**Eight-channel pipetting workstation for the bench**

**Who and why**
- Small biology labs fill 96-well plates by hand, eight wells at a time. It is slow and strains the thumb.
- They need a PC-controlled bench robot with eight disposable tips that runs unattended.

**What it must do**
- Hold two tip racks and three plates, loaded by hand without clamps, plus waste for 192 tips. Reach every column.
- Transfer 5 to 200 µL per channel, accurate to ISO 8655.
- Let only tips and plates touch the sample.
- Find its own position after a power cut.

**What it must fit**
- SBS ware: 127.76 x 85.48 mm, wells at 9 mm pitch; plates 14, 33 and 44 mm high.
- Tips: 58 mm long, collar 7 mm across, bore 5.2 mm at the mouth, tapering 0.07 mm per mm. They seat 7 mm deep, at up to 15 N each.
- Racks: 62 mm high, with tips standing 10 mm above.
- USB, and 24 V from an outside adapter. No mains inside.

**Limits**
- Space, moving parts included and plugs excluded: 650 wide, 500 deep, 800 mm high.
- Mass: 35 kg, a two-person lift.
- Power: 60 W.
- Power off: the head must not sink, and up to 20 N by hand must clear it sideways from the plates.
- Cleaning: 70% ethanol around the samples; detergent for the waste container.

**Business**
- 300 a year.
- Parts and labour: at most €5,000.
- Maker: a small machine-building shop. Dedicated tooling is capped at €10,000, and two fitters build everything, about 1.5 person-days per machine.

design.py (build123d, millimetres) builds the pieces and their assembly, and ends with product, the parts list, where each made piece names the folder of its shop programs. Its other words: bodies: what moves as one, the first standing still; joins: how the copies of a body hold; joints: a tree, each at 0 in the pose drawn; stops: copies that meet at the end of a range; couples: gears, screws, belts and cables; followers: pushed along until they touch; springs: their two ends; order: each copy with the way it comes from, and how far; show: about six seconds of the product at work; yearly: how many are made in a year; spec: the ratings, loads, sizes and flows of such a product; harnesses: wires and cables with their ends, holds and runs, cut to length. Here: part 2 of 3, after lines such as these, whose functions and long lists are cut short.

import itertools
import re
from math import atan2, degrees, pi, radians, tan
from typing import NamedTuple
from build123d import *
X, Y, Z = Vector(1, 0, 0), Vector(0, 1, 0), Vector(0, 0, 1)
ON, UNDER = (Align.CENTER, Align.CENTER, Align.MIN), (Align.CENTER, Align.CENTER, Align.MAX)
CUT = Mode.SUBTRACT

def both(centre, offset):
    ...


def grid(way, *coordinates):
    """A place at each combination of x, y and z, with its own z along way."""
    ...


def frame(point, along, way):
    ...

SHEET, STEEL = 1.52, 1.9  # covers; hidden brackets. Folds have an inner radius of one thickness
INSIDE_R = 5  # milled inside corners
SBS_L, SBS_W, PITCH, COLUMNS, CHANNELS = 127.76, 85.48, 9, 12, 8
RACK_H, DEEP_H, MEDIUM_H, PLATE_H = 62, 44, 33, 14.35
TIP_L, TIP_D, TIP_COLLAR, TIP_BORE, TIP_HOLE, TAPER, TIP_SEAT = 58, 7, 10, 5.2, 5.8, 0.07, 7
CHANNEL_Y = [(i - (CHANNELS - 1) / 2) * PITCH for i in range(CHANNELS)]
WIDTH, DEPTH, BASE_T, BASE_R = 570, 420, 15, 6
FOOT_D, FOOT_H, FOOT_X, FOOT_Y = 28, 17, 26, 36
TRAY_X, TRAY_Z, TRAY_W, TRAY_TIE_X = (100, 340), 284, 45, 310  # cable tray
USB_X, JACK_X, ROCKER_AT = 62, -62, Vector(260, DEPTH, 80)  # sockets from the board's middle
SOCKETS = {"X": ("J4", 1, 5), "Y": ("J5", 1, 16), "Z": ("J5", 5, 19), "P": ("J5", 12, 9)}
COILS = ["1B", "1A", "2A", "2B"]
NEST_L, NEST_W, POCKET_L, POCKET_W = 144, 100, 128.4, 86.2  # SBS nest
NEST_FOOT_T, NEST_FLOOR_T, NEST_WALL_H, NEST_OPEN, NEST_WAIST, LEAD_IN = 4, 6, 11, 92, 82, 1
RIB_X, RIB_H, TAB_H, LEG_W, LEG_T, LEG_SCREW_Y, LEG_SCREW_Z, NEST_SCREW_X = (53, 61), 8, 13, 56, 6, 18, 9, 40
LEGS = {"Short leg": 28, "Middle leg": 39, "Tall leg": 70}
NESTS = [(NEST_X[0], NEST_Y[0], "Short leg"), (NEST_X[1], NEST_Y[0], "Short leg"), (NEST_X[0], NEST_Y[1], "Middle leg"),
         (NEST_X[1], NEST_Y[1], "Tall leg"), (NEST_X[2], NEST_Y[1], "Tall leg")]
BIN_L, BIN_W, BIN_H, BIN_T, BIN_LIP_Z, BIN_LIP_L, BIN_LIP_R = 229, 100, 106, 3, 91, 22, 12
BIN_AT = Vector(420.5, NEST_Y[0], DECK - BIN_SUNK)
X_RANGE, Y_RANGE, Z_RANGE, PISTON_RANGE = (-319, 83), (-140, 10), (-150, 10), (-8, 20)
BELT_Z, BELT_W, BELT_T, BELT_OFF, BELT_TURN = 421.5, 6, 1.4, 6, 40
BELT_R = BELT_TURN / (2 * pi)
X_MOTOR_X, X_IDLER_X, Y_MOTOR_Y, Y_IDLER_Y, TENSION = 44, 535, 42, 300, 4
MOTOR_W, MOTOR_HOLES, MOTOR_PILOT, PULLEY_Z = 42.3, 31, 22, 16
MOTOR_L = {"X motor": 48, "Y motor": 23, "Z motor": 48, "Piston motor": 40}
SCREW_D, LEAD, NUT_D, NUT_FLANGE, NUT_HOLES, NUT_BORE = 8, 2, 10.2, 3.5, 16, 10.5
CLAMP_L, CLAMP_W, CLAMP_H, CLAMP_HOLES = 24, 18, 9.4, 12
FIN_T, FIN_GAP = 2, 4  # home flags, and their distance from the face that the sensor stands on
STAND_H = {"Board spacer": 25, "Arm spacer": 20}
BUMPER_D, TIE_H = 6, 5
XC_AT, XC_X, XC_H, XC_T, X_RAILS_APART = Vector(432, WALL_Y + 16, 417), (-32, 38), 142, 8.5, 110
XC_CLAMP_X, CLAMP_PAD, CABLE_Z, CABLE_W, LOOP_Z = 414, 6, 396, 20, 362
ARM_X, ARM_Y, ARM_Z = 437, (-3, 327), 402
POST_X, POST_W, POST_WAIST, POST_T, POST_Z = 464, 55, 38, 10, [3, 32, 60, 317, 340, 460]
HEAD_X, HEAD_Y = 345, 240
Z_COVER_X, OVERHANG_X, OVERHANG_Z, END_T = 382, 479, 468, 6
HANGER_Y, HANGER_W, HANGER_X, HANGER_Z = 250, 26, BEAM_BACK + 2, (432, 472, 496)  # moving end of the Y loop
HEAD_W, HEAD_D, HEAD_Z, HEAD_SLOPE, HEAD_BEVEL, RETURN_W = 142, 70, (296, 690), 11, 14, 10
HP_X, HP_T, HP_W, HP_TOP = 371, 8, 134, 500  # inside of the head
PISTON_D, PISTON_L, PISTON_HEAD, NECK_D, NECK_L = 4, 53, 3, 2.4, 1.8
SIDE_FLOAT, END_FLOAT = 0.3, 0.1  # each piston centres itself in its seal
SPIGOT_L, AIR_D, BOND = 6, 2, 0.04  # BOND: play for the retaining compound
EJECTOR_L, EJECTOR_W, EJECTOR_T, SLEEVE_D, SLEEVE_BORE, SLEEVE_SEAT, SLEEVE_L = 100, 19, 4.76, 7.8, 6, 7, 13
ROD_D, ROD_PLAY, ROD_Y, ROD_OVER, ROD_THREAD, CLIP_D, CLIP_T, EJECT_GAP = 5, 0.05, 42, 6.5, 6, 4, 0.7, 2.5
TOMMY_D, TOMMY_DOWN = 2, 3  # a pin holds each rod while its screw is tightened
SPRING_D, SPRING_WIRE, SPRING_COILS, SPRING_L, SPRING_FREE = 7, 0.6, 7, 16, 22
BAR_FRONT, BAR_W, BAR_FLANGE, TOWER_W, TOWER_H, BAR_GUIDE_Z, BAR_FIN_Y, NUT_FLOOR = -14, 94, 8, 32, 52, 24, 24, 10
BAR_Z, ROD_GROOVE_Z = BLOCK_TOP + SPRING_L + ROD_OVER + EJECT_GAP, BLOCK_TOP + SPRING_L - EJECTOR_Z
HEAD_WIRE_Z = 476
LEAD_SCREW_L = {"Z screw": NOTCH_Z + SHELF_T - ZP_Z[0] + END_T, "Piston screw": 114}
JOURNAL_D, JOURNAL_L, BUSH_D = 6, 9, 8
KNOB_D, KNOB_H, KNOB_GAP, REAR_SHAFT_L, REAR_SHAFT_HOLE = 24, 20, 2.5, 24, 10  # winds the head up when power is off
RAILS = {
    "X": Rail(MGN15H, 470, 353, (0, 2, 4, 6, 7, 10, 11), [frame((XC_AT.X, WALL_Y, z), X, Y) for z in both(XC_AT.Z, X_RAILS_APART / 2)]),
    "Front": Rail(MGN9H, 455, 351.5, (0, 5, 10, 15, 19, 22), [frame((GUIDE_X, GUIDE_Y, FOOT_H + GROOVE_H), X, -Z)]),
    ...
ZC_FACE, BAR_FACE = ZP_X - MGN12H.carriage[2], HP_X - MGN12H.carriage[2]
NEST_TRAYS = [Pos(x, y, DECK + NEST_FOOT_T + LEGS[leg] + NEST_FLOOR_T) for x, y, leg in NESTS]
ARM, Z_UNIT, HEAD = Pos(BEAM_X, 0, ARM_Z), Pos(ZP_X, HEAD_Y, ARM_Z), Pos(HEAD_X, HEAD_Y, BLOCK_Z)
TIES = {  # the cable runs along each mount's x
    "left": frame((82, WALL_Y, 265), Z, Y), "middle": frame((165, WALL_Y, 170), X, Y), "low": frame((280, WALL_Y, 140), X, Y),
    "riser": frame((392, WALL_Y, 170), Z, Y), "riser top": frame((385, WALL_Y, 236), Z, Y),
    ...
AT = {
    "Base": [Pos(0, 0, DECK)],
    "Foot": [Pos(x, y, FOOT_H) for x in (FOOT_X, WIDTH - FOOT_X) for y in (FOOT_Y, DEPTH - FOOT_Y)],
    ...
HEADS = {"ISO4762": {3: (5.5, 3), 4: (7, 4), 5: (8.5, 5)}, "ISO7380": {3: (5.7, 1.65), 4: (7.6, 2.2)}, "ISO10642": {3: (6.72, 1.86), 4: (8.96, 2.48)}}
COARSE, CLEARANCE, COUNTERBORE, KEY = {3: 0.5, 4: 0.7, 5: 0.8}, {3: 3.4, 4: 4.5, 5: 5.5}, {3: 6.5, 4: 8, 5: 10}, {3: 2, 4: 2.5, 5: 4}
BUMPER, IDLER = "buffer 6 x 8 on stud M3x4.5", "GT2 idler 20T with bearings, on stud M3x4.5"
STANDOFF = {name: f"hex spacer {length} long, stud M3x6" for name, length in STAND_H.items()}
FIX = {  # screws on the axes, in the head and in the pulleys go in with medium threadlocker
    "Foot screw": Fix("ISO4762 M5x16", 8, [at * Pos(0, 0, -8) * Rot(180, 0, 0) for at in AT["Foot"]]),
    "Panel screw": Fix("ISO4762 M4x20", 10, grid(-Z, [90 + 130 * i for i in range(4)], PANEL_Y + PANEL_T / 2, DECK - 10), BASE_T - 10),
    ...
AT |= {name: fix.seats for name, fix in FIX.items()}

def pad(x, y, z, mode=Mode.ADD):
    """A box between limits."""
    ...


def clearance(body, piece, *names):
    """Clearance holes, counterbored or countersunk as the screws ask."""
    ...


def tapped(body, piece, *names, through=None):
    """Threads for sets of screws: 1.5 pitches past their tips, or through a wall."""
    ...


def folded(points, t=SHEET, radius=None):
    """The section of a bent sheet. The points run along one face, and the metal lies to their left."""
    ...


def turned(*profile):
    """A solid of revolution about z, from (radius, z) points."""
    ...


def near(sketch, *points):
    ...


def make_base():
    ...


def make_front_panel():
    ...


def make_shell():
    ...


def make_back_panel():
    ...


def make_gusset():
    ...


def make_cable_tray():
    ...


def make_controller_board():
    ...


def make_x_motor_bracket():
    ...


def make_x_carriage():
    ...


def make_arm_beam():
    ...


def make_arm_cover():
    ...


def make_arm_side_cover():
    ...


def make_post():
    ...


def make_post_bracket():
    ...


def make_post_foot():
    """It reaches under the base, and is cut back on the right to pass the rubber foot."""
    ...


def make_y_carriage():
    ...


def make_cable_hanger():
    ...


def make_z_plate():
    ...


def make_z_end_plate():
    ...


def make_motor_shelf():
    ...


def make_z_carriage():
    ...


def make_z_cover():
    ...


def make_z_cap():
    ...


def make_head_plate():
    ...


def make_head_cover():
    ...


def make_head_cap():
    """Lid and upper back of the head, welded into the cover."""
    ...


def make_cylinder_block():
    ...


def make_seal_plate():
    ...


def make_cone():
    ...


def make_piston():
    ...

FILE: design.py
def make_piston_bar():
    face = BAR_FACE - HEAD_X
    with BuildPart() as bar:
        with BuildSketch(Plane.YZ.offset(BAR_FRONT)) as outline:
            Rectangle(BAR_W, BAR_FLANGE, align=(Align.CENTER, Align.MIN))
            Rectangle(TOWER_W, TOWER_H, align=(Align.CENTER, Align.MIN))
            fillet(near(outline, *[(y, BAR_FLANGE) for y in both(0, TOWER_W / 2)]), INSIDE_R)
        extrude(amount=face - BAR_FRONT)
        pad((face, HP_X - FIN_GAP - HEAD_X), both(BAR_FIN_Y, FIN_T / 2), (0, BAR_FLANGE))
        with BuildSketch():  # the pistons' heads float sideways in this groove
            SlotCenterToCenter((CHANNELS - 1) * PITCH, PISTON_D + 2 * SIDE_FLOAT, rotation=90)
        extrude(amount=PISTON_HEAD + END_FLOAT, mode=CUT)
        add(turned((0, NUT_FLOOR - 0.3 * NUT_BORE), (NUT_BORE / 2, NUT_FLOOR), (NUT_BORE / 2, TOWER_H), (0, TOWER_H)), mode=CUT)
        clearance(bar, "Piston bar", "Piston block screw")
        tapped(bar, "Piston bar", "Nut screw", "Keeper screw")
    return bar.part


def make_piston_keeper():
    with BuildPart() as keeper:
        with BuildSketch():
            with Locations((-4.5, 0)):
                RectangleRounded(17, CHANNELS * PITCH, 1)
            with Locations(*[(4, y) for y in CHANNEL_Y]):
                SlotCenterToCenter(8, NECK_D + 2 * SIDE_FLOAT, mode=CUT)
        extrude(amount=-SHEET)
        clearance(keeper, "Piston keeper", "Keeper screw")
    return keeper.part


def make_ejector_plate():
    with BuildPart() as plate:
        with BuildSketch():
            RectangleRounded(EJECTOR_W, EJECTOR_L, 1)
            with GridLocations(0, PITCH, 1, CHANNELS):
                Circle(SLEEVE_SEAT / 2, mode=CUT)
        extrude(amount=-EJECTOR_T)
        clearance(plate, "Ejector plate", "Rod screw")
    return plate.part


def make_ejector_sleeve():
    bore, seat, r = SLEEVE_BORE / 2, (SLEEVE_SEAT - BOND) / 2, SLEEVE_D / 2
    return turned((bore, 0), (bore, -SLEEVE_L), (r, -SLEEVE_L), (r, -EJECTOR_T), (seat, -EJECTOR_T), (seat, 0))


def make_ejector_rod():
    r, groove, top = (ROD_D - ROD_PLAY) / 2, ROD_GROOVE_Z, ROD_GROOVE_Z + ROD_OVER
    with BuildPart() as rod:
        add(turned((0, ROD_THREAD), (1.5, ROD_THREAD), (1.5, 0), (r, 0), (r, groove - 0.1), (CLIP_D / 2, groove - 0.1), (CLIP_D / 2, groove + CLIP_T),
                   (r, groove + CLIP_T), (r, top - 0.3), (r - 0.3, top), (0, top)))
        with Locations(*grid(X, 0, 0, top - TOMMY_DOWN)):
            Hole(TOMMY_D / 2)
    return rod.part


def make_ejector_spring():
    with BuildPart() as spring:
        Cylinder(SPRING_D / 2, SPRING_L, align=ON)
        Hole(SPRING_D / 2 - SPRING_WIRE)
    return spring.part


# ---------------------------------------------------------------- nests and bin


def nest_outline():
    """A nest's plan, waisted on the long sides for fingers."""
    with BuildSketch() as plan:
        RectangleRounded(NEST_L, NEST_W, 3)
        for side in (-1, 1):
            with Locations((0, side * (NEST_WAIST / 2 + 10))):
                RectangleRounded(NEST_OPEN, 20, INSIDE_R, mode=CUT)
    return plan.sketch


def nest_ribs(face, way):
    """Two ribs across a nest, with a tab on each for the legs."""
    for side in (-1, 1):
        pad([side * x for x in RIB_X], both(0, NEST_W / 2), (face, face + way * RIB_H))
        pad([side * x for x in RIB_X], both(0, LEG_W / 2), (face, face + way * TAB_H))


def make_nest_foot():
    with BuildPart() as foot:
        extrude(nest_outline(), NEST_FOOT_T)
        nest_ribs(NEST_FOOT_T, 1)
        clearance(foot, "Nest foot", "Nest screw")
        tapped(foot, "Nest foot", "Lower leg screw", through=RIB_X[1] - RIB_X[0])
    return foot.part


def make_nest_tray():
    with BuildPart() as tray:
        extrude(nest_outline(), -NEST_FLOOR_T)
        with BuildSketch():
            add(nest_outline())
            Rectangle(POCKET_L, POCKET_W, mode=CUT)
            Rectangle(NEST_OPEN, NEST_W, mode=CUT)
            with GridLocations(POCKET_L - 4, POCKET_W - 4, 2, 2):  # corner reliefs
                Circle(3.5, mode=CUT)
        extrude(amount=NEST_WALL_H)
        top = tray.edges().group_by(Axis.Z)[-1].filter_by(GeomType.LINE)
        chamfer([e for e in top if abs(e.center().X) < POCKET_L / 2 + 1 and abs(e.center().Y) < POCKET_W / 2 + 1], LEAD_IN)
        nest_ribs(-NEST_FLOOR_T, -1)
        with GridLocations(2 * NEST_SCREW_X, 0, 2, 1):  # the driver reaches the foot's screws through these
            Hole(4.5)
        tapped(tray, "Nest tray", "Upper leg screw", through=RIB_X[1] - RIB_X[0])
    return tray.part


def make_leg(name):
    with BuildPart() as leg:
        pad((0, LEG_T), both(0, LEG_W / 2), (0, LEGS[name]))
        if LEGS[name] > 2 * TAB_H + 5:
            pad((RIB_X[0] - RIB_X[1], 0), both(0, LEG_W / 2), (TAB_H + 0.5, LEGS[name] - TAB_H - 0.5))
        clearance(leg, name, "Lower leg screw", "Upper leg screw")
    return leg.part


def make_bin_floor():
    with BuildPart() as floor:
        pad((BIN_LIP_L - BIN_L / 2, BIN_L / 2 - BIN_T), both(0, BIN_W / 2 - BIN_T), (0, BIN_T))
    return floor.part


def make_bin_side():
    with BuildPart() as side:
        Box(BIN_L, BIN_T, BIN_H, align=ON)
    return side.part


def make_bin_end():
    with BuildPart() as end:
        with BuildSketch(Plane.YZ):
            Rectangle(BIN_W - 2 * BIN_T, BIN_H, align=(Align.CENTER, Align.MIN))
            with Locations((0, 79), *[(y, 26 + 10 * i) for y in both(0, 17) for i in range(5)]):
                Circle(2, mode=CUT)
        extrude(amount=BIN_T / 2, both=True)
    return end.part


def make_bin_lip():
    with BuildPart() as lip:
        with BuildSketch(Plane.XZ):
            add(folded([(BIN_LIP_L, 0), (BIN_LIP_L, BIN_LIP_Z), (0, BIN_LIP_Z)], BIN_T, BIN_LIP_R))
        extrude(amount=BIN_W / 2 - BIN_T, both=True)
    return lip.part


# ---------------------------------------------------------------- bought parts


def make_screw(name):
    standard, (d, length) = FIX[name].size.split()[0], FIX[name].thread
    head, height = HEADS.get(standard, {d: (d, 0)})[d]
    top = height if standard in ("ISO4762", "ISO7380") else 0
    with BuildPart() as screw:
        Cylinder(d / 2, length, align=UNDER)
        if standard == "ISO4762":
            Cylinder(head / 2, height, align=ON)
        if standard == "ISO7380":
            Cylinder(head / 2, height, align=ON)
            fillet(screw.edges().sort_by(Axis.Z)[-1], height - 0.3)
        if standard == "ISO10642":
            Cone(d / 2, head / 2, height, align=UNDER)
        with BuildSketch(Plane.XY.offset(top)):
            RegularPolygon(KEY[d] / 2 if height else 0.75, 6, major_radius=False)
        extrude(amount=-0.4 * d, mode=CUT)
    return screw.part


def make_rail(axis):
    rail, size = RAILS[axis], RAILS[axis].size
    with BuildPart() as bar:
        span = (-rail.behind, rail.length - rail.behind)
        pad(span, both(0, size.width / 2), (0, size.height))
        for y in both(0, size.width / 2):
            pad(span, both(y, 0.8), both(size.height - 2.2, 0.8), CUT)
        with Locations(*[(x, 0, size.height) for x in rail.holes()]):
            CounterBoreHole(1.75, 3, size.height - size.web)
    return bar.part


def make_block(axis):
    size = RAILS[axis].size
    length, width, height = size.carriage
    with BuildPart() as block:
        pad(both(0, length / 2), both(0, width / 2), (size.height / 3, height))
        pad(both(0, length / 2), both(0, size.width / 2 + 0.03), (0, size.height + 0.5), CUT)
        for y in both(0, size.width / 2):
            pad(both(0, length / 2), both(y, 0.77), both(size.height - 2.2, 0.77))
        with Locations((0, 0, height)):
            with GridLocations(*size.holes, 2, 2):
                Cylinder(1.5, size.deep, align=UNDER, mode=CUT)
    return block.part


def make_motor(name):
    length = MOTOR_L[name]
    with BuildPart() as motor:
        Box(MOTOR_W, MOTOR_W, length, align=UNDER)
        chamfer(motor.edges().filter_by(Axis.Z), 4)
        Cylinder(MOTOR_PILOT / 2, 2, align=ON)
        pad(both(0, 8), (-MOTOR_W / 2 - 6, 0), (1 - length, 9 - length))  # JST PH socket
        with Locations((0, 0, 2)):
            Cylinder(2.53 if name in ("X motor", "Y motor") else SCREW_D / 2 + 0.03, 20, align=UNDER, mode=CUT)
        if name == "Z motor":  # its shaft comes out at both ends
            Cylinder(2.53, length, align=UNDER, mode=CUT)
        with GridLocations(MOTOR_HOLES, MOTOR_HOLES, 2, 2):
            Cylinder(1.5, 5, align=UNDER, mode=CUT)
    return motor.part


def make_shaft():
    with BuildPart() as shaft:
        with Locations((0, 0, -18)):
            Cylinder(2.5, 38, align=ON)
        pad((2, 3), (-3, 3), (4, 20), CUT)
    return shaft.part


def make_lead_screw(name):
    r, end = SCREW_D / 2, LEAD_SCREW_L[name]
    tail = [(r, end - JOURNAL_L), (JOURNAL_D / 2 - 0.02, end - JOURNAL_L), (JOURNAL_D / 2 - 0.02, end)] if name == "Z screw" else [(r, end)]
    with BuildPart() as screw:
        add(turned((0, -18), (r, -18), *tail, (0, end)))
        if name == "Z screw":  # the second shaft end, with a flat for the knob's screw
            body, rear = MOTOR_L["Z motor"], MOTOR_L["Z motor"] + REAR_SHAFT_L
            add(turned((0, -rear), (2.5, -rear), (2.5, -18), (0, -18)))
            pad((2, 3), (-3, 3), (-rear, -body - 6), CUT)
    return screw.part


def make_lead_nut():
    with BuildPart() as nut:
        add(turned((SCREW_D / 2, -10), (NUT_D / 2, -10), (NUT_D / 2, 0), (11, 0), (11, NUT_FLANGE),
                   (NUT_D / 2, NUT_FLANGE), (NUT_D / 2, 5), (SCREW_D / 2, 5)))
        with PolarLocations(NUT_HOLES / 2, 4):
            Hole(1.75)
    return nut.part


def make_bush():
    return turned((JOURNAL_D / 2, -END_T), (BUSH_D / 2 + 0.015, -END_T), (BUSH_D / 2 + 0.015, 0), (6, 0), (6, 1), (JOURNAL_D / 2, 1))


def make_hand_knob():
    r = KNOB_D / 2
    with BuildPart() as knob:
        add(turned((2.5, 0), (r - 1, 0), (r, 1), (r, KNOB_H - 1), (r - 1, KNOB_H), (0, KNOB_H), (0, 14), (2.5, 14)))
        with Locations(frame((0, 0, 8), Y, X)):
            Cylinder(1.5, r, align=ON, mode=CUT)
    return knob.part


def belt_wheel(bore, middle):
    """A 20-tooth GT2 wheel, drawn plain at the roots of its teeth."""
    r, z = BELT_R - BELT_T / 2, [middle + v for v in (-4.5, -3.5, 3.5, 4.5)]
    return turned((bore, z[0]), (8, z[0]), (8, z[1]), (r, z[1]), (r, z[2]), (8, z[2]), (8, z[3]), (bore, z[3]))


def make_pulley():
    with BuildPart() as pulley:
        add(belt_wheel(2.5, PULLEY_Z))
        add(turned((2.5, 4.5), (8, 4.5), (8, PULLEY_Z - 4.5), (2.5, PULLEY_Z - 4.5)))
        with Locations(frame((0, 0, 8), Y, X)):
            Cylinder(1.5, 8, align=ON, mode=CUT)
    return pulley.part


def make_idler_stud():
    low, high = BELT_OFF - 4.6, BELT_OFF + 4.6
    return turned((0, -4.5), (1.5, -4.5), (1.5, 0), (4, 0), (4, low), (2.5, low), (2.5, high), (4, high), (4, high + 2), (0, high + 2))


def make_belt(span):
    with BuildPart() as belt:
        with BuildSketch():
            with Locations((span / 2, 0)):
                SlotCenterToCenter(span, 2 * BELT_R + BELT_T)
                SlotCenterToCenter(span, 2 * BELT_R - BELT_T, mode=CUT)
        extrude(amount=BELT_W / 2, both=True)
    return belt.part


def make_belt_clamp():  # teeth left off
    """Its toothed slot grips the belt; the carriage closes the slot."""
    with BuildPart() as clamp:
        Box(CLAMP_L, CLAMP_W, CLAMP_H, align=ON)
        Box(CLAMP_L, BELT_T, 7.2, align=ON, mode=CUT)
        with GridLocations(0, CLAMP_HOLES, 1, 2):
            Hole(1.5)
    return clamp.part


def make_home_sensor():
    with BuildPart() as sensor:
        Box(6, 12, 9, align=ON)
        pad((-3, 3), (-2.5, 2.5), (3, 9), CUT)
        pad((3, 16), (-4, 4), (0, 2))
        with Locations((7.5, 0)):
            Hole(1.6)
    return sensor.part


def make_tie_mount():
    with BuildPart() as mount:
        pad((-13, 4), (-4, 4), (0, 2))
        Box(8, 8, TIE_H, align=ON)
        pad((-2, 2), (-4, 4), (2, 3.5), CUT)
        with Locations((-9, 0)):
            Hole(1.7)
    return mount.part


def make_bumper():  # a steel post in a thin rubber sleeve, drawn as one
    return turned((0, -4.5), (1.5, -4.5), (1.5, 0), (BUMPER_D / 2, 0), (BUMPER_D / 2, 8), (0, 8))


def make_spacer(name):
    with BuildPart() as spacer:
        with BuildSketch():
            RegularPolygon(2.75, 6, major_radius=False)
        extrude(amount=STAND_H[name])
        Cylinder(1.5, 6, align=UNDER)
        with Locations((0, 0, STAND_H[name])):
            Cylinder(1.5, 8, align=UNDER, mode=CUT)
    return spacer.part


def make_foot():
    r = FOOT_D / 2
    with BuildPart() as foot:
        add(turned((2.75, 0), (2.75, -8), (5.5, -8), (5.5, -FOOT_H), (r - 0.5, -FOOT_H), (r, 0)))
        fillet(foot.edges().group_by(Axis.Z)[0].sort_by(SortBy.RADIUS)[-1], 2)
    return foot.part


def make_clinch_nut():
    return turned((2, -0.9), (2.7, -0.9), (2.7, 0), (3.95, 0), (3.95, 2), (2, 2))


def make_rod_clip():
    with BuildPart() as clip:
        Cylinder(4.5, CLIP_T, align=ON)
        Hole(CLIP_D / 2)
        pad((0, 5), (-1.7, 1.7), (0, CLIP_T), CUT)
    return clip.part


def make_piston_seal():  # drawn unsqueezed
    with BuildPart() as seal:
        Torus(PISTON_D / 2 + 0.5, 0.5)
    return seal.part


def make_switch_body():
    with BuildPart() as body:
        Box(21, 15, 2, align=ON)
        Box(19, 12.7, 11, align=UNDER)
        pad((-10.1, 10.1), (-3, 3), (-SHEET - 1, -SHEET))  # snap barbs
        pad((-8.5, 8.5), (-5.2, 5.2), (-1, 2), CUT)
        for x in both(0, 3.5):
            pad(both(x, 0.4), (-2.4, 2.4), (-17, -11))
    return body.part


def make_switch_rocker():
    with BuildPart() as rocker:
        with BuildSketch(Plane.XZ):
            Polygon((-7.5, -1), (0, -1), (7, 1.55), (6, 5.5), (0, 3), (-7.5, 3), align=None)
        extrude(amount=5, both=True)
    return rocker.part


def make_tip():
    r, bore, seat = TIP_D / 2, TIP_BORE / 2, (TIP_BORE - TAPER * TIP_COLLAR) / 2
    return turned((bore, 0), (seat, -TIP_COLLAR), (0.25, -TIP_L), (0.5, -TIP_L), (2.8, -TIP_COLLAR), (r, -TIP_COLLAR), (r, 0))


def make_racked_tips():
    with BuildPart() as tips:
        with Locations((0, 0, TIP_COLLAR)):
            with GridLocations(PITCH, PITCH, COLUMNS, CHANNELS):
                add(make_tip())
    return tips.part


def make_tip_rack():
    with BuildPart() as rack:
        with BuildSketch():
            RectangleRounded(SBS_L, SBS_W, 3)
        extrude(amount=RACK_H - 5)
        with BuildSketch(Plane.XY.offset(RACK_H - 5)):  # the step that takes the lid
            RectangleRounded(SBS_L - 2, SBS_W - 2, 3)
        extrude(amount=5)
        with BuildSketch(Plane.XY.offset(2)):
            RectangleRounded(SBS_L - 4, SBS_W - 4, 2)
        extrude(amount=RACK_H - 4, mode=CUT)
        with Locations((0, 0, RACK_H)):
            with GridLocations(PITCH, PITCH, COLUMNS, CHANNELS):
                Cylinder(TIP_HOLE / 2, 2, align=UNDER, mode=CUT)
    return rack.part


def make_plate(height, square):
    with BuildPart() as plate:
        with BuildSketch():
            RectangleRounded(SBS_L, SBS_W, 3)
        extrude(amount=2.41)
        with BuildSketch():
            RectangleRounded(SBS_L - 3.5, SBS_W - 3.5, 2)
        extrude(amount=height)
        with BuildSketch(Plane.XY.offset(height)):
            with GridLocations(PITCH, PITCH, COLUMNS, CHANNELS):
                Rectangle(8.2, 8.2) if square else Circle(3.45)
        extrude(amount=2 - height, mode=CUT)
    return plate.part


def copies(name, piece=None):
    piece = piece or make_screw(name)
    return [place * piece for place in AT[name]]


if __name__ == "__main__":
    assembly = Compound(children=[
        *copies("Base", make_base()),  # Base
        *copies("Foot", make_foot()),  # Foot
        *copies("Front panel", make_front_panel()),  # Front panel
        *copies("Shell", make_shell()),  # Shell
        *copies("Back panel", make_back_panel()),  # Back panel
        *copies("Gusset", make_gusset()),  # Gusset
        *copies("Clinch nut", make_clinch_nut()),  # Clinch nut
        *copies("Cable tray", make_cable_tray()),  # Cable tray
        *copies("Controller board", make_controller_board()),  # Controller board
        *copies("Switch body", make_switch_body()),  # Switch body
        *copies("Switch rocker", make_switch_rocker()),  # Switch rocker
        *copies("X motor bracket", make_x_motor_bracket()),  # X motor bracket
        *copies("X motor", make_motor("X motor")),  # X motor
        *copies("Y motor", make_motor("Y motor")),  # Y motor
        *copies("X shaft", make_shaft()),  # X shaft
        *copies("Y shaft", make_shaft()),  # Y shaft
        *copies("Pulley", make_pulley()),  # Pulley
        *copies("X idler", belt_wheel(2.53, BELT_OFF)),  # X idler
        *copies("Y idler", belt_wheel(2.53, BELT_OFF)),  # Y idler
        *copies("X belt", make_belt(X_IDLER_X - X_MOTOR_X)),  # X belt
        *copies("Y belt", make_belt(Y_IDLER_Y - Y_MOTOR_Y)),  # Y belt
        *copies("Belt clamp", make_belt_clamp()),  # Belt clamp
        *copies("Home sensor", make_home_sensor()),  # Home sensor
        *copies("Tie mount", make_tie_mount()),  # Tie mount
        *copies("X carriage", make_x_carriage()),  # X carriage
        *copies("Arm beam", make_arm_beam()),  # Arm beam
        *copies("Arm cover", make_arm_cover()),  # Arm cover
        *copies("Arm side cover", make_arm_side_cover()),  # Arm side cover
        *copies("Post", make_post()),  # Post
        *copies("Post bracket", make_post_bracket()),  # Post bracket
        *copies("Post foot", make_post_foot()),  # Post foot
        *copies("Y carriage", make_y_carriage()),  # Y carriage
        *copies("Cable hanger", make_cable_hanger()),  # Cable hanger
        *copies("Z plate", make_z_plate()),  # Z plate
        *copies("Z cover", make_z_cover()),  # Z cover
        *copies("Z cap", make_z_cap()),  # Z cap
        *copies("Z end plate", make_z_end_plate()),  # Z end plate
        *copies("Bush", make_bush()),  # Bush
        *copies("Motor shelf", make_motor_shelf()),  # Motor shelf
        *copies("Z motor", make_motor("Z motor")),  # Z motor
        *copies("Z screw", make_lead_screw("Z screw")),  # Z screw
        *copies("Hand knob", make_hand_knob()),  # Hand knob
        *copies("Piston motor", make_motor("Piston motor")),  # Piston motor
        *copies("Piston screw", make_lead_screw("Piston screw")),  # Piston screw
        *copies("Z carriage", make_z_carriage()),  # Z carriage
        *copies("Lead nut", make_lead_nut()),  # Lead nut
        *copies("Head plate", make_head_plate()),  # Head plate
        *copies("Head cover", make_head_cover()),  # Head cover
        *copies("Head cap", make_head_cap()),  # Head cap
        *copies("Cylinder block", make_cylinder_block()),  # Cylinder block
        *copies("Cone", make_cone()),  # Cone
        *copies("Piston seal", make_piston_seal()),  # Piston seal
        *copies("Seal plate", make_seal_plate()),  # Seal plate
        *copies("Piston", make_piston()),  # Piston
        *copies("Piston bar", make_piston_bar()),  # Piston bar
        *copies("Piston keeper", make_piston_keeper()),  # Piston keeper
        *copies("Ejector plate", make_ejector_plate()),  # Ejector plate
        *copies("Ejector sleeve", make_ejector_sleeve()),  # Ejector sleeve
        *copies("Ejector rod", make_ejector_rod()),  # Ejector rod
        *copies("Ejector spring", make_ejector_spring()),  # Ejector spring
        *copies("Rod clip", make_rod_clip()),  # Rod clip
        *copies("Tip", make_tip()),  # Tip
        *copies("Nest foot", make_nest_foot()),  # Nest foot
        *copies("Nest tray", make_nest_tray()),  # Nest tray
        *copies("Short leg", make_leg("Short leg")),  # Short leg
        *copies("Middle leg", make_leg("Middle leg")),  # Middle leg
        *copies("Tall leg", make_leg("Tall leg")),  # Tall leg
        *copies("Tip rack", make_tip_rack()),  # Tip rack
        *copies("Racked tips", make_racked_tips()),  # Racked tips
        *copies("Deep-well plate", make_plate(DEEP_H, True)),  # Deep-well plate
        *copies("Microplate", make_plate(PLATE_H, False)),  # Microplate
        *copies("Medium-well plate", make_plate(MEDIUM_H, True)),  # Medium-well plate
        *copies("Bin floor", make_bin_floor()),  # Bin floor
        *copies("Bin lip", make_bin_lip()),  # Bin lip
        *copies("Bin end", make_bin_end()),  # Bin end
        *copies("Bin side", make_bin_side()),  # Bin side
        *copies("X rail", make_rail("X")),  # X rail
        *copies("X block", make_block("X")),  # X block
        *copies("Front rail", make_rail("Front")),  # Front rail
        *copies("Front block", make_block("Front")),  # Front block
        *copies("Y rail", make_rail("Y")),  # Y rail
        *copies("Y block", make_block("Y")),  # Y block
        *copies("Z rail", make_rail("Z")),  # Z rail
        *copies("Z block", make_block("Z")),  # Z block
        *copies("Piston rail", make_rail("Piston")),  # Piston rail
        *copies("Piston block", make_block("Piston")),  # Piston block
        *copies("Foot screw"),  # Foot screw
        *copies("Panel screw"),  # Panel screw
        *copies("Gusset screw"),  # Gusset screw
        *copies("Gusset foot screw"),  # Gusset foot screw
        *copies("Back screw"),  # Back screw
        *copies("Tray screw"),  # Tray screw
        *copies("Board spacer", make_spacer("Board spacer")),  # Board spacer
        *copies("Board screw"),  # Board screw
        *copies("X rail screw"),  # X rail screw
        *copies("Front rail screw"),  # Front rail screw
        *copies("Y rail screw"),  # Y rail screw
        *copies("Z rail screw"),  # Z rail screw
        *copies("Piston rail screw"),  # Piston rail screw
        *copies("X block screw"),  # X block screw
        *copies("Front block screw"),  # Front block screw
        *copies("Y block screw"),  # Y block screw
        *copies("Z block screw"),  # Z block screw
        *copies("Piston block screw"),  # Piston block screw
        *copies("X bumper", make_bumper()),  # X bumper
        *copies("Y bumper", make_bumper()),  # Y bumper
        *copies("Z bumper", make_bumper()),  # Z bumper
        *copies("Piston bumper", make_bumper()),  # Piston bumper
        *copies("X idler stud", make_idler_stud()),  # X idler stud
        *copies("Y idler stud", make_idler_stud()),  # Y idler stud
        *copies("X bracket screw"),  # X bracket screw
        *copies("X motor screw"),  # X motor screw
        *copies("Y motor screw"),  # Y motor screw
        *copies("Shelf motor screw"),  # Shelf motor screw
        *copies("Pulley screw"),  # Pulley screw
        *copies("Knob screw"),  # Knob screw
        *copies("X clamp screw"),  # X clamp screw
        *copies("Y clamp screw"),  # Y clamp screw
        *copies("Sensor screw"),  # Sensor screw
        *copies("Tie screw"),  # Tie screw
        *copies("Beam screw"),  # Beam screw
        *copies("Post screw"),  # Post screw
        *copies("Post bracket screw"),  # Post bracket screw
        *copies("Post foot screw"),  # Post foot screw
        *copies("Arm cover screw"),  # Arm cover screw
        *copies("Arm spacer", make_spacer("Arm spacer")),  # Arm spacer
        *copies("Side cover screw"),  # Side cover screw
        *copies("Z plate screw"),  # Z plate screw
        *copies("Hanger screw"),  # Hanger screw
        *copies("Shelf screw"),  # Shelf screw
        *copies("Nut screw"),  # Nut screw
        *copies("End plate screw"),  # End plate screw
        *copies("Z cover screw"),  # Z cover screw
        *copies("Z cap screw"),  # Z cap screw
        *copies("Head screw"),  # Head screw
        *copies("Cylinder screw"),  # Cylinder screw
        *copies("Seal plate screw"),  # Seal plate screw
        *copies("Keeper screw"),  # Keeper screw
        *copies("Rod screw"),  # Rod screw
        *copies("Head cover screw"),  # Head cover screw
        *copies("Nest screw"),  # Nest screw
        *copies("Lower leg screw"),  # Lower leg screw
        *copies("Upper leg screw"),  # Upper leg screw
    ])


# ---------------------------------------------------------------- the product


def all_of(*names):
    """Copies by name: "Cone" gives every cone, "Cone-2" only that one."""
    return [copy for name in names for copy in ([f"{name}-{i + 1}" for i in range(len(AT[name]))] if name in AT else [name])]


def some(name, first, last):
    return [f"{name}-{i}" for i in range(first, last + 1)]


def put(way, travel, *names):
    return {"put": all_of(*names), "from": way, "travel": travel}


def drive(*names):
    """A step for each set of screws or studs, and for each way that they point."""
    steps = {}
    for copy in all_of(*names):
        name, number = copy.rsplit("-", 1)
        way = tuple(round(v) for v in Plane(AT[name][int(number) - 1]).z_dir)
        steps.setdefault((name, way), put(way, FIX[name].thread[1] + 2))["put"].append(copy)
    return list(steps.values())


def group(name, way, travel, *steps):
    """Steps done on the bench, and the step that brings the result in."""
    return [{"group": name, "steps": list(steps)}, put(way, travel, f"@{name}")]


def guide(axis, way):
    return [put(way, 30, f"{axis} rail", f"{axis} block"), *drive(f"{axis} rail screw")]


def sensor(n, way):
    return [put(way, 12, f"Home sensor-{n}"), *drive(f"Sensor screw-{n}")]


def ties(way, *names):
    numbers = [list(TIES).index(name) + 1 for name in names]
    return [put(way, 10, *[f"Tie mount-{n}" for n in numbers]), *drive(*[f"Tie screw-{n}" for n in numbers])]


def tie_parts(*names):
    return [f"{part}-{list(TIES).index(name) + 1}" for name in names for part in ("Tie mount", "Tie screw")]


def made(material, finish, *names):
    return {name: {"folder": name.lower().replace(" ", "_"), "material": material, "finish": finish} for name in names}


def bought(what, material, finish, grams, **more):
    return {"bought": what, "material": material, "finish": finish, "grams": grams, **more}


def thread(male, d, start, end, pitch=0.5):
    return {"male": male, "d": d, "pitch": pitch, "from": start, "to": end}


def holes_m3(across, top, deep):
    return [thread(False, 3, [x, y, top], [x, y, top - deep]) for x in both(0, across[0] / 2) for y in both(0, across[1] / 2)]


def slide(name, on, moves, axis, travel, **more):
    return {"name": name, "type": "slide", "on": on, "moves": moves, "at": AT[BODIES[moves][0].rsplit("-", 1)[0]][int(BODIES[moves][0].rsplit("-", 1)[1]) - 1].position,
            "axis": axis, "range": travel, **more}


def spindle(name, on, place, axis, **more):
    return {"name": name, "type": "hinge", "on": on, "moves": name, "at": place.position, "axis": axis, **more}


PER_DEGREE = {"x": BELT_TURN / 360, "y": BELT_TURN / 360, "z": LEAD / 360, "piston": LEAD / 360}


def motors(**millimetres):
    """Motor angles that bring the axes to these places."""
    return {f"{axis} motor": mm / PER_DEGREE[axis] for axis, mm in millimetres.items()}


def turns(axis, travel):
    return [mm / PER_DEGREE[axis] for mm in travel]


def over(nest, column):
    return {"x": NESTS[nest][0] + (column - (COLUMNS + 1) / 2) * PITCH - HEAD_X, "y": NESTS[nest][1] - HEAD_Y}


OVER_BIN = {"x": BIN_AT.X - HEAD_X, "y": BIN_AT.Y - HEAD_Y}
AL, AL_SHEET, INOX, STEEL_SHEET = "aluminium 6061-T6", "aluminium 5052-H32", "stainless steel 304", "steel DC01"
MOTOR_RATING = {"X motor": ("0.45 Nm", 360), "Y motor": ("0.14 Nm", 130), "Z motor": ("0.45 Nm, with Tr8x2 lead screw and second shaft end", 360), "Piston motor": ("0.35 Nm, with Tr8x2 lead screw", 280)}
MOTOR_NAME = {name: f"NEMA 17 stepper motor 24 V 1 A 8 W, {rating}" for name, (rating, _) in MOTOR_RATING.items()}
ROCKER = "rocker switch 19 x 13, 24 V 6 A"
STUD = [thread(True, 3, [0, 0, 0], [0, 0, -4.5])]

PIECES = {
    **made(AL, "aluminium", "Base", "X carriage", "Arm beam", "Post", "Post bracket", "Post foot", "Y carriage", "Z plate", "Z end plate", "Motor shelf",
           "Z carriage", "Head plate", "Cylinder block", "Piston bar", "Nest foot", "Nest tray", *LEGS),
    **made(AL, "#1e1e20 paint", "Front panel"),
    **made(AL_SHEET, "#f2f2f4 paint", "Shell", "Head cover", "Head cap"),
    **made(AL_SHEET, "#58585a paint", "Back panel"),  # a second, masked coat on the welded rear cover
    **made(AL_SHEET, "#b4b6bc paint", "Arm cover", "Arm side cover"),
    **made(AL_SHEET, "#9a9a9c paint", "Z cover", "Z cap"),
    **made(STEEL_SHEET, "zinc steel", "Gusset", "Cable tray", "X motor bracket", "Cable hanger"),
    **made(INOX, "stainless steel", "Seal plate", "Piston keeper", "Ejector plate", "Ejector spring"),
    **made("stainless steel 303", "stainless steel", "Ejector sleeve", "Ejector rod"),
    **made("stainless steel 316", "stainless steel", "Cone", "Piston"),
    **made("acrylic", "clear", "Bin floor", "Bin side", "Bin end", "Bin lip"),
    **made("FR4", "green plastic", "Controller board"),
    **{name: {"bought": fix.size} for name, fix in FIX.items() if fix.size.startswith("ISO")},
    "Clinch nut": {"bought": "CLINCH M4"}, "Rod clip": {"bought": "DIN6799 4"}, "Piston seal": {"bought": "ORING 4x1", "material": "rubber FKM"},
    **{name: bought(BUMPER, "steel", "black plastic", 1, threads=STUD) for name, fix in FIX.items() if fix.size == BUMPER},
    **{name: bought(STANDOFF[name], "brass", "nickel", 5, threads=[thread(True, 3, [0, 0, 0], [0, 0, -6]), thread(False, 3, [0, 0, length], [0, 0, length - 8])])
       for name, length in STAND_H.items()},
    **{f"{axis} idler stud": bought(f"{axis} {IDLER}", "steel", "steel", 3, threads=STUD) for axis in "XY"},
    **{f"{axis} idler": bought(f"{axis} {IDLER}", "aluminium", "aluminium", 6) for axis in "XY"},
    **{f"{axis} {part}": bought(f"linear guide {rail.size.name}, rail {rail.length} long", "stainless steel 440C", "steel", round(grams), **more)
       for axis, rail in RAILS.items() for part, grams, more in (
           ("rail", rail.size.width * rail.size.height * rail.length * 0.007, {}),
           ("block", rail.size.carriage[0] * rail.size.carriage[1] * rail.size.carriage[2] * 0.0033, {"threads": holes_m3(rail.size.holes, rail.size.carriage[2], rail.size.deep)}))},
    **{name: bought(MOTOR_NAME[name], "steel", "blackened steel", grams, threads=holes_m3((MOTOR_HOLES, MOTOR_HOLES), 0, 5)) for name, (_, grams) in MOTOR_RATING.items()},
    **{f"{axis} shaft": bought(MOTOR_NAME[f"{axis} motor"], "steel", "steel", 6) for axis in "XY"},
    **{name: bought(MOTOR_NAME[name.replace("screw", "motor")], INOX, "steel", round(length / 3), threads=[thread(True, SCREW_D, [0, 0, 2], [0, 0, length - JOURNAL_L * (name == "Z screw")], LEAD)])
       for name, length in LEAD_SCREW_L.items()},
    # the head's weight takes up the play of the Z nut; the pistons draw a little extra and return it
    "Lead nut": bought("flange nut Tr8x2", "phosphor bronze", "brass", 12, threads=[thread(False, SCREW_D, [0, 0, 5], [0, 0, -10], LEAD)]),
    "Bush": bought("flanged plain bearing 6 x 8 x 6", "sintered bronze", "brass", 2),
    "Hand knob": bought("round knob 24 x 20, bore 5", "aluminium", "aluminium", 23, threads=[thread(False, 3, [2.5, 0, 8], [KNOB_D / 2, 0, 8])]),
    "Pulley": bought("GT2 toothed pulley 20T, bore 5", "aluminium", "aluminium", 6, threads=[thread(False, 3, [2.5, 0, 8], [8, 0, 8])]),
    "X belt": bought("GT2 toothed belt 6 x 1022, glass cord", "rubber CR", "black rubber", 9), "Y belt": bought("GT2 toothed belt 6 x 556, glass cord", "rubber CR", "black rubber", 5),
    "Belt clamp": bought("GT2 belt clamp with toothed slot", "aluminium", "aluminium", 10, threads=[thread(False, 3, [0, y, 0], [0, y, CLAMP_H]) for y in both(0, CLAMP_HOLES / 2)]),
    "Home sensor": bought("slotted optical sensor 5 V 0.1 W, with leads", "PBT-GF30", "black plastic", 2),
    "Tie mount": bought("cable tie mount for an M3 screw", "PA6", "white plastic", 1),
    "Foot": bought("rubber foot 28 x 17 with steel washer", "rubber NBR", "black rubber", 12),
    "Switch body": bought(ROCKER, "PA6", "black plastic", 4), "Switch rocker": bought(ROCKER, "PA6", "black plastic", 1),
    "Tip": bought("pipette tip 200 ul", "PP medical", "#dcdcde plastic", 0.3),
    "Racked tips": bought("96 pipette tips 200 ul", "PP medical", "#c8c8ca plastic", 29, prop=True),
    "Tip rack": bought("SBS tip rack for 96 tips", "PP medical", "black plastic", 55, prop=True),
    "Deep-well plate": bought("SBS deep-well plate, 96 x 2.2 ml", "PP medical", "clear", 95, prop=True),
    "Medium-well plate": bought("SBS deep-well plate, 96 x 1.6 ml", "PP medical", "clear", 75, prop=True),
    "Microplate": bought("SBS microplate, 96 wells", "PP medical", "#dedcd0 plastic", 45, prop=True),
}

LOOSE = {"front rack": ["Tip rack-1", "Racked tips-1"], "rear rack": ["Tip rack-2", "Racked tips-2"], "deep plate": ["Deep-well plate-1"],
         "microplate": ["Microplate-1"], "medium plate": ["Medium-well plate-1"], "bin": all_of("Bin floor", "Bin side", "Bin end", "Bin lip")}
UNDER_ARM = ["medium plate", "bin"]  # the arm is sent away before these are lifted out
BODIES = {
    "frame": ["Base-1"],
    "arm": all_of("X carriage", "X block", "X block screw", "Belt clamp-1", "X clamp screw", "Arm beam", "Beam screw", "Y rail", "Y rail screw", "Y bumper",
                  "Y idler stud", "Y motor", "Y motor screw", "Y belt", "Home sensor-2", "Sensor screw-2", "Arm spacer", "Arm cover", "Arm cover screw",
                  "Arm side cover", "Side cover screw", "Post", "Post bracket", "Post screw", "Post bracket screw", "Post foot", "Post foot screw",
                  "Front block", "Front block screw", *tie_parts("carriage", "tongue", "branch", "y loop", "y motor")),
    "z unit": all_of("Y carriage", "Y block", "Y block screw", "Belt clamp-2", "Y clamp screw", "Z plate", "Z plate screw", "Cable hanger", "Hanger screw",
                     "Z rail", "Z rail screw", "Z bumper", "Home sensor-3", "Sensor screw-3", "Motor shelf-1", "Z motor", *some("Shelf motor screw", 1, 4),
                     *some("Shelf screw", 1, 2), "Z end plate", "Bush", "End plate screw", "Z cover", "Z cover screw", "Z cap", "Z cap screw",
                     *tie_parts("z back", "z cross", "z top", "z loop")),
    "head": all_of("Z carriage", "Z block", "Z block screw", "Lead nut-1", *some("Nut screw", 1, 2), "Head plate", "Head screw", "Cylinder block",
                   "Cylinder screw", "Cone", "Piston seal", "Seal plate", "Seal plate screw", "Ejector spring", "Piston rail", "Piston rail screw",
                   "Piston bumper", "Home sensor-4", "Sensor screw-4", "Motor shelf-2", "Piston motor", *some("Shelf motor screw", 5, 8),
                   *some("Shelf screw", 3, 4), "Head cover", "Head cap", "Head cover screw", *tie_parts("z carriage", "head")),
    "pistons": all_of("Piston bar", "Piston block", "Piston block screw", "Piston", "Piston keeper", "Keeper screw", "Lead nut-2", *some("Nut screw", 3, 4)),
    "ejector": all_of("Ejector plate", "Ejector sleeve", "Ejector rod", "Rod screw", "Rod clip"),
    "x motor": ["X shaft-1", "Pulley-1", "Pulley screw-1"], "y motor": ["Y shaft-1", "Pulley-2", "Pulley screw-2"],
    "x idler": ["X idler-1"], "y idler": ["Y idler-1"], "z motor": ["Z screw-1", "Hand knob-1", "Knob screw-1"], "piston motor": ["Piston screw-1"],
    "power": ["Switch rocker-1"],
    **{f"tip {n}": [f"Tip-{n}"] for n in range(1, CHANNELS + 1)},
    **LOOSE,
}

ORDER = [
    {"put": ["Base-1"]}, put(-Z, 20, "Foot"), *drive("Foot screw"), *guide("Front", -Z),
    # cabinet and X axis
    put(Z, 30, "Front panel"), *drive("Panel screw"),
    *[step for n in (1, 2) for step in group(f"gusset {n}", Z, 30, {"put": [f"Gusset-{n}"]}, put(-Y, 5, *some("Clinch nut", 2 * n - 1, 2 * n)))],
    *drive("Gusset foot screw", "Gusset screw"), *guide("X", Y), *drive("X bumper"), *sensor(1, Y), put(Y, 20, "X idler stud", "X idler"),
    put(Y, 60, "Cable tray"), *drive("Tray screw"), *ties(Y, "left", "middle", "low", "riser", "riser top"),
    *group("x drive", Y, 40, {"put": ["X motor-1", "X shaft-1"]}, put(-Y, 25, "Pulley-1"), *drive("Pulley screw-1"), put(-Y, 30, "X motor bracket"), *drive("X motor screw")),
    *drive("X bracket screw"),
    *group("x carriage", Y, 30, {"put": ["X carriage-1"]}, put(-Y, 15, "Belt clamp-1"), *drive("X clamp screw"), *ties(Y, "carriage")),
    *drive("X block screw"), {"put": ["X belt-1"], "in_place": "threaded"},
    # arm and post
    *group("arm", -Y, 40, {"put": ["Arm beam-1"]}, *guide("Y", -X), *drive("Y bumper", "Arm spacer"), *sensor(2, -X), put(-X, 20, "Y idler stud", "Y idler"),
           *ties(-X, "tongue"), *ties(X, "branch", "y loop", "y motor"),
           *group("y drive", X, 30, {"put": ["Y motor-1", "Y shaft-1"]}, put(-X, 25, "Pulley-2"), *drive("Pulley screw-2")), *drive("Y motor screw"),
           *group("y carriage", -X, 30, {"put": ["Y carriage-1"]}, put(X, 15, "Belt clamp-2"), *drive("Y clamp screw")),
           *drive("Y block screw"), {"put": ["Y belt-1"], "in_place": "threaded"}),
    *drive("Beam screw"),
    *group("post", -Y, 30, {"put": ["Post-1"]}, put(Y, 20, "Post bracket"), *drive("Post screw")), *drive("Post bracket screw"),
    put(-Z, 20, "Post foot"), *drive("Post foot screw", "Front block screw"), put(-X, 40, "Arm cover"), *drive("Arm cover screw"),
    # Z unit
    *group("z plate", Z, 240, {"put": ["Z plate-1"]}, *guide("Z", -X), *drive("Z bumper"), *sensor(3, -X), *ties(-X, "z top", "z loop"), *ties(X, "z back", "z cross"),
           put(X, 10, "Cable hanger"), *drive("Hanger screw")),
    *drive("Z plate screw"),
    *group("z carriage", -X, 30, {"put": ["Z carriage-1"]}, put(Z, 15, "Lead nut-1"), *drive(*some("Nut screw", 1, 2))),
    *drive("Z block screw"), *ties(Y, "z carriage"),
    *group("z drive", Z, 390, {"put": ["Z motor-1", "Z screw-1"]}, put(-Z, 340, "Motor shelf-1"), *drive(*some("Shelf motor screw", 1, 4))),
    *drive(*some("Shelf screw", 1, 2)),
    *group("z end", -Z, 15, {"put": ["Z end plate-1"]}, put(Z, 10, "Bush")), *drive("End plate screw"),
    put(-X, 110, "Z cover"), *drive("Z cover screw"),
    # head, built and leak-tested on the bench
    *group("head", -X, 30, {"put": ["Head plate-1"]}, *guide("Piston", -X), *drive("Piston bumper"), *sensor(4, -X), *ties(-X, "head"),
           *group("block", -X, 20, {"put": ["Cylinder block-1"]}, put(-Z, 10, "Cone"), put(Z, 5, "Piston seal"), put(Z, 5, "Seal plate"), *drive("Seal plate screw"),
                  put(-Z, 70, "Ejector rod"), *group("ejector", -Z, 30, {"put": ["Ejector plate-1"]}, put(-Z, 15, "Ejector sleeve")),
                  *drive("Rod screw"), put(Z, 25, "Ejector spring"), put(-X, 10, "Rod clip"),  # the rods are tightened in their bores, which aligns them
                  *group("pistons", Z, 40, {"put": ["Piston bar-1"]}, put(-Z, 10, "Piston"), put(-X, 20, "Piston keeper"), *drive("Keeper screw"),
                         put(Z, 15, "Lead nut-2"), *drive(*some("Nut screw", 3, 4)))),
           *drive("Cylinder screw", "Piston block screw"),
           *group("piston drive", Z, 130, {"put": ["Piston motor-1", "Piston screw-1"]}, put(-Z, 130, "Motor shelf-2"), *drive(*some("Shelf motor screw", 5, 8))),
           *drive(*some("Shelf screw", 3, 4))),
    *drive("Head screw"),
    # electrics and covers
    *drive("Board spacer"), put(Z, 10, "Controller board"), put(Z, 25, "Board screw"),
    put(X, 40, "Arm side cover"), *drive("Side cover screw"), put(Z, 160, "Z cap"), *drive("Z cap screw"),
    put(Z, 20, "Hand knob"), *drive("Knob screw"),
    *group("head cover", Z, 280, {"put": ["Head cover-1"]}, put(Z, 180, "Head cap")), *drive("Head cover screw"),
    *group("rear cover", Y, 100, {"put": ["Shell-1"]}, put(Y, 10, "Back panel"), put(Y, 25, "Switch body", "Switch rocker")), *drive("Back screw"),
    # deck
    *[step for n, (_, _, leg) in reversed(list(enumerate(NESTS))) for k in [2 * [kind for *_, kind in NESTS[:n]].count(leg)] for step in group(
        f"nest {n + 1}", Z, 10, {"put": [f"Nest foot-{n + 1}"]}, put(X, 15, f"{leg}-{k + 1}"), put(-X, 15, f"{leg}-{k + 2}"),
        *drive(*some("Lower leg screw", 4 * n + 1, 4 * n + 4)), put(Z, 20, f"Nest tray-{n + 1}"), *drive(*some("Upper leg screw", 4 * n + 1, 4 * n + 4)))],
    *drive("Nest screw"),
    *group("bin", Z, 10, {"put": ["Bin floor-1"]}, put(X, 10, "Bin end"), put(-X, 10, "Bin lip"), put(-Y, 10, "Bin side-1"), put(Y, 10, "Bin side-2")),
    put(Z, 15, "Tip rack", "Deep-well plate", "Microplate", "Medium-well plate"), put(Z, 55, "Racked tips"), put(-Z, 12, "Tip"),
]


def tie(name, d):
    """A bundle of diameter d on a tie mount."""
    return {"tie": tie_parts(name)[0], "at": (TIES[name] * Pos(0, 0, TIE_H + d / 2)).position, "along": Plane(TIES[name]).x_dir}


def axis_ends(*axes):
    """The motor's socket and the home sensor's leads of each axis."""
    ends = {}
    for axis in axes:
        n = list(SOCKETS).index(axis)
        name, home = list(MOTOR_L)[n], Plane(AT["Home sensor"][n])
        motor = Plane(AT[name][0])
        ends[f"{axis} motor"] = {"on": f"{name}-1", "by": "JST PH 4", "at": motor.from_local_coords((0, -MOTOR_W / 2 - 6, 5 - MOTOR_L[name])),
                                 "out": -motor.y_dir, "row": motor.x_dir}
        ends[f"{axis} home"] = {"on": f"Home sensor-{n + 1}", "by": "lead", "at": home.from_local_coords((13.5, 0, 2)), "out": home.z_dir, "row": home.y_dir, "pitch": 1.1}
    return ends


def axis_wires(*axes):
    wires = []
    for axis in axes:
        _, motor, home = SOCKETS[axis]
        for k, (coil, colour) in enumerate(zip(COILS, ("black", "green", "red", "blue"))):
            wires.append([f"{axis}_{coil}", f"board.{motor + k}", f"{axis} motor.{k + 1}", f"AWG26 flex {colour}", 0.7])
        for k, (net, colour) in enumerate((("+5V", "brown"), (f"{axis}_HOME", "white"), ("GND", "grey"))):
            wires.append([net, f"board.{home + k}", f"{axis} home.{k + 1}", f"AWG26 flex {colour}", 0.02])
    return wires


def sleeved(*via):
    return {"via": list(via), "cover": "braid"}


def socket(ref):
    return {"board": "Controller board-1", "ref": ref}


# The gantry's harness is tied in each unit before its cover goes on, and the switch's spades are pushed on as the rear cover
# is offered up; each is listed at the step where it is plugged into the board
HARNESSES = [
    {"name": "X axis", "after": "Board screw-4", "ends": {"board": socket("J4"), **axis_ends("X")},
     "holds": {name: tie(name, 3.8) for name in ("left", "middle", "low")},
     "runs": [sleeved("board", 120, "low", 122, "middle", 145, "left"), ["left", 150, [60, 375, 320], "X motor"], ["left", 145, [68, 347, 320], "X home"]],
     "wires": axis_wires("X")},
    {"name": "Gantry", "after": "Board screw-4", "ends": {"board": socket("J5"), **axis_ends("Y", "Z", "P")},
     "holds": {**{name: tie(name, d) for d, names in ((6, ("riser", "riser top", "carriage", "tongue", "branch")), (5, ("y loop", "z back")), (2.4, ("y motor", "z cross")),
                                                      (3.8, ("z top", "z loop", "z carriage", "head"))) for name in names},
               "tray": {"tie": "Cable tray-1", "at": [TRAY_TIE_X, XC_AT.Y + XC_T + TIE_H + 3, TRAY_Z + 3], "along": -X},
               "hanger": {"tie": "Cable hanger-1", "at": [HANGER_X + STEEL + 2.5, HANGER_Y, HANGER_Z[0] + 8], "along": -Y}},
     "runs": [sleeved("board", 105, "riser", 67, "riser top", 110, [360, 362, TRAY_Z], "tray"),
              sleeved("tray", 340, [255, 370, TRAY_Z + 4], [216, 370, TRAY_Z + 40], [255, 370, LOOP_Z], "carriage"),  # rolling loop of the X axis
              sleeved("carriage", 78, [442, 373, 380], "tongue", 94, [462, 297, CABLE_Z], "branch"),
              ["branch", 80, [462, 288, 392], "Y home"], ["branch", 135, [475, 200, 362], "y motor", 110, "Y motor"],
              sleeved("branch", 67, "y loop"),
              sleeved("y loop", 200, "hanger"),  # rolling loop of the Y axis
              sleeved("hanger", 92, [475, 278, 460], "z back"),
              ["z back", 130, [455, 255, 570], "Z motor"], ["z back", 65, "z cross", 100, [428, 196, 522], "Z home"],
              sleeved("z back", 100, [428, 284, 522], "z top", 111, "z loop"),
              sleeved("z loop", 150, "z carriage"),  # rolling loop of the Z axis
              sleeved("z carriage", 110, [389, 278, 466], [375, 272, HEAD_WIRE_Z], "head"),
              ["head", 65, "P home"], ["head", 150, [355, 292, 425], [340, 293, 470], "P motor"]],
     "wires": axis_wires("Y", "Z", "P")},
    {"name": "Power switch", "after": "Board screw-4",
     "ends": {"board": socket("J3"), "switch": {"on": "Switch body-1", "by": "spade 4.8", "at": ROCKER_AT - Y * 17, "out": -Y, "row": Z, "pitch": 7}},
     "runs": [["board", 130, "switch"]],
     "wires": [["FUSED", "board.1", "switch.1", "AWG20 red", 2], ["SWITCHED", "board.2", "switch.2", "AWG20 red", 2]]},
]

def setting_down(name, grip, nest, height, newtons):
    """Labware is held by its long sides and lowered into a nest; only its weight acts."""
    return {"act": "plate in nest", "joint": name, "from": 15, "to": 0, "grip": grip, "at": NEST_TRAYS[nest].position + Vector(0, -SBS_W / 2, height - 4),
            "hold": "Base-1", "by": ["weight"], "curve": [[15, -newtons], [0, -newtons]], "source": "worked"}


EJECT, SEATING, STRIPPING = PISTON_RANGE[0] + EJECT_GAP, 120, 140  # eight tips at 15 N each; stripping adds the springs and seals
# "rated" is 0.7 of the holding torque, at 1 A peak in microsteps; the Z driver is trimmed to 0.6 A, to limit the thrust on a hand
POST_GRIP = [POST_X + POST_WAIST / 2, ARM_Y[0] - POST_T / 2, 250]
SPEC = {
    "size": [WIDTH, DEPTH + 18, HEAD_Z[1]], "grams": 31700, "volts": 24, "watts": 48,  # from a separate mains adapter
    "mates": [["Nest tray-1", "SBS nest"], ["Cone-1", "tip cone 200"], ["Cylinder block-1", "pitch 9"], ["Tip-1", "tip 200"],
              ["Tip rack-1", "tip hole 200"], ["Tip rack-1", "wells 96"], ["Microplate-1", "SBS plate"], ["Microplate-1", "wells 96"]],
    "wetted": all_of("Tip", "Deep-well plate", "Medium-well plate", "Microplate"), "meets": ["water", "ethanol"], "range_c": [15, 35],
    "work": [{"drive": "z motor", "by": "motor", "out": "z", "travel": Z_RANGE[1] - Z_RANGE[0], "newtons": SEATING, "rated": 190},
             {"drive": "piston motor", "by": "motor", "out": "piston", "travel": PISTON_RANGE[1] - PISTON_RANGE[0], "newtons": STRIPPING, "rated": 245},
             {"drive": "x motor", "by": "motor", "out": "x", "travel": X_RANGE[1] - X_RANGE[0], "newtons": 30, "rated": 315},
             {"drive": "y motor", "by": "motor", "out": "y", "travel": Y_RANGE[1] - Y_RANGE[0], "newtons": 10, "rated": 98}],
    "loads": [{"on": "Cylinder block-1", "newtons": SEATING, "way": Z, "at": HEAD.position},
              {"on": "Nest tray-1", "newtons": SEATING, "way": -Z, "at": NEST_TRAYS[0].position},
              {"on": "Post-1", "newtons": 150, "way": -X, "at": POST_GRIP}],
    "acts": [
        {"act": "key press", "joint": "power", "from": 0, "to": 20, "grip": "Switch rocker-1", "at": (AT["Switch rocker"][0] * Pos(5.5, 0, 5.3)).position,
         "hold": "Base-1", "by": ["the bought switch's snap spring"], "curve": [[0, 1.5], [8, 4], [11, 0], [18, -1], [20, 5]], "source": "worked"},
        setting_down("front rack", "Tip rack-1", 0, RACK_H - 10, 0.8), setting_down("deep plate", "Deep-well plate-1", 1, DEEP_H, 0.9),
        setting_down("microplate", "Microplate-1", 3, PLATE_H, 0.45),
        {"act": "tip eject", "joint": "tip 1", "from": 0, "to": 10, "grip": "Tip-1", "at": AT["Tip"][0].position - Z * (TIP_COLLAR / 2), "hold": "Base-1",
         "by": [["Tip-1", "Cone-1"]], "curve": [[0, 8], [0.3, 4], [0.6, 0], [10, 0]], "source": "worked"},
        {"act": "lift", "joint": "bin", "from": 0, "to": 15, "grip": "Bin side-1", "at": BIN_AT + Vector(0, -BIN_W / 2, BIN_H - 10), "hold": "Base-1",
         "by": ["weight"], "curve": [[0, 3], [15, 3]], "source": "worked"},
        {"act": "push the arm aside, power off", "joint": "x", "from": 0, "to": -200, "grip": "Post-1", "at": POST_GRIP,
         "hold": "Base-1", "by": ["the motor's detent torque", "carriage seals", "grease"], "curve": [[0, 9], [-2, 6], [-200, 6]], "source": "worked"}],
}
product = {
    "name": "8-channel automated pipetting workstation",
    "yearly": 300,
    "pieces": PIECES,
    "bodies": BODIES,
    "joins": [["Shell-1", "Back panel-1", "weld"], ["Head cover-1", "Head cap-1", "weld"],  # TIG, stitched inside
              ["Switch body-1", "Back panel-1", "snap"], ["Bush-1", "Z end plate-1", "press"],
              *[[f"Clinch nut-{n + 1}", f"Gusset-{n // 2 + 1}", "press"] for n in range(4)],
              # retaining compound, which also seals the cones; their collars and the sleeves' shoulders take the thrust
              *[[cone, "Cylinder block-1", "glue"] for cone in all_of("Cone")],
              *[[sleeve, "Ejector plate-1", "glue"] for sleeve in all_of("Ejector sleeve")],
              *[[f"Rod clip-{n}", f"Ejector rod-{n}", "snap"] for n in (1, 2)],
              *[["Bin floor-1", wall, "glue"] for wall in all_of("Bin end", "Bin lip")],  # two-part acrylic cement; the oven anneal before it is left out
              *[[side, wall, "glue"] for side in all_of("Bin side") for wall in all_of("Bin floor", "Bin end", "Bin lip")],
              *[[f"Racked tips-{n}", f"Tip rack-{n}", "rests"] for n in (1, 2)]],
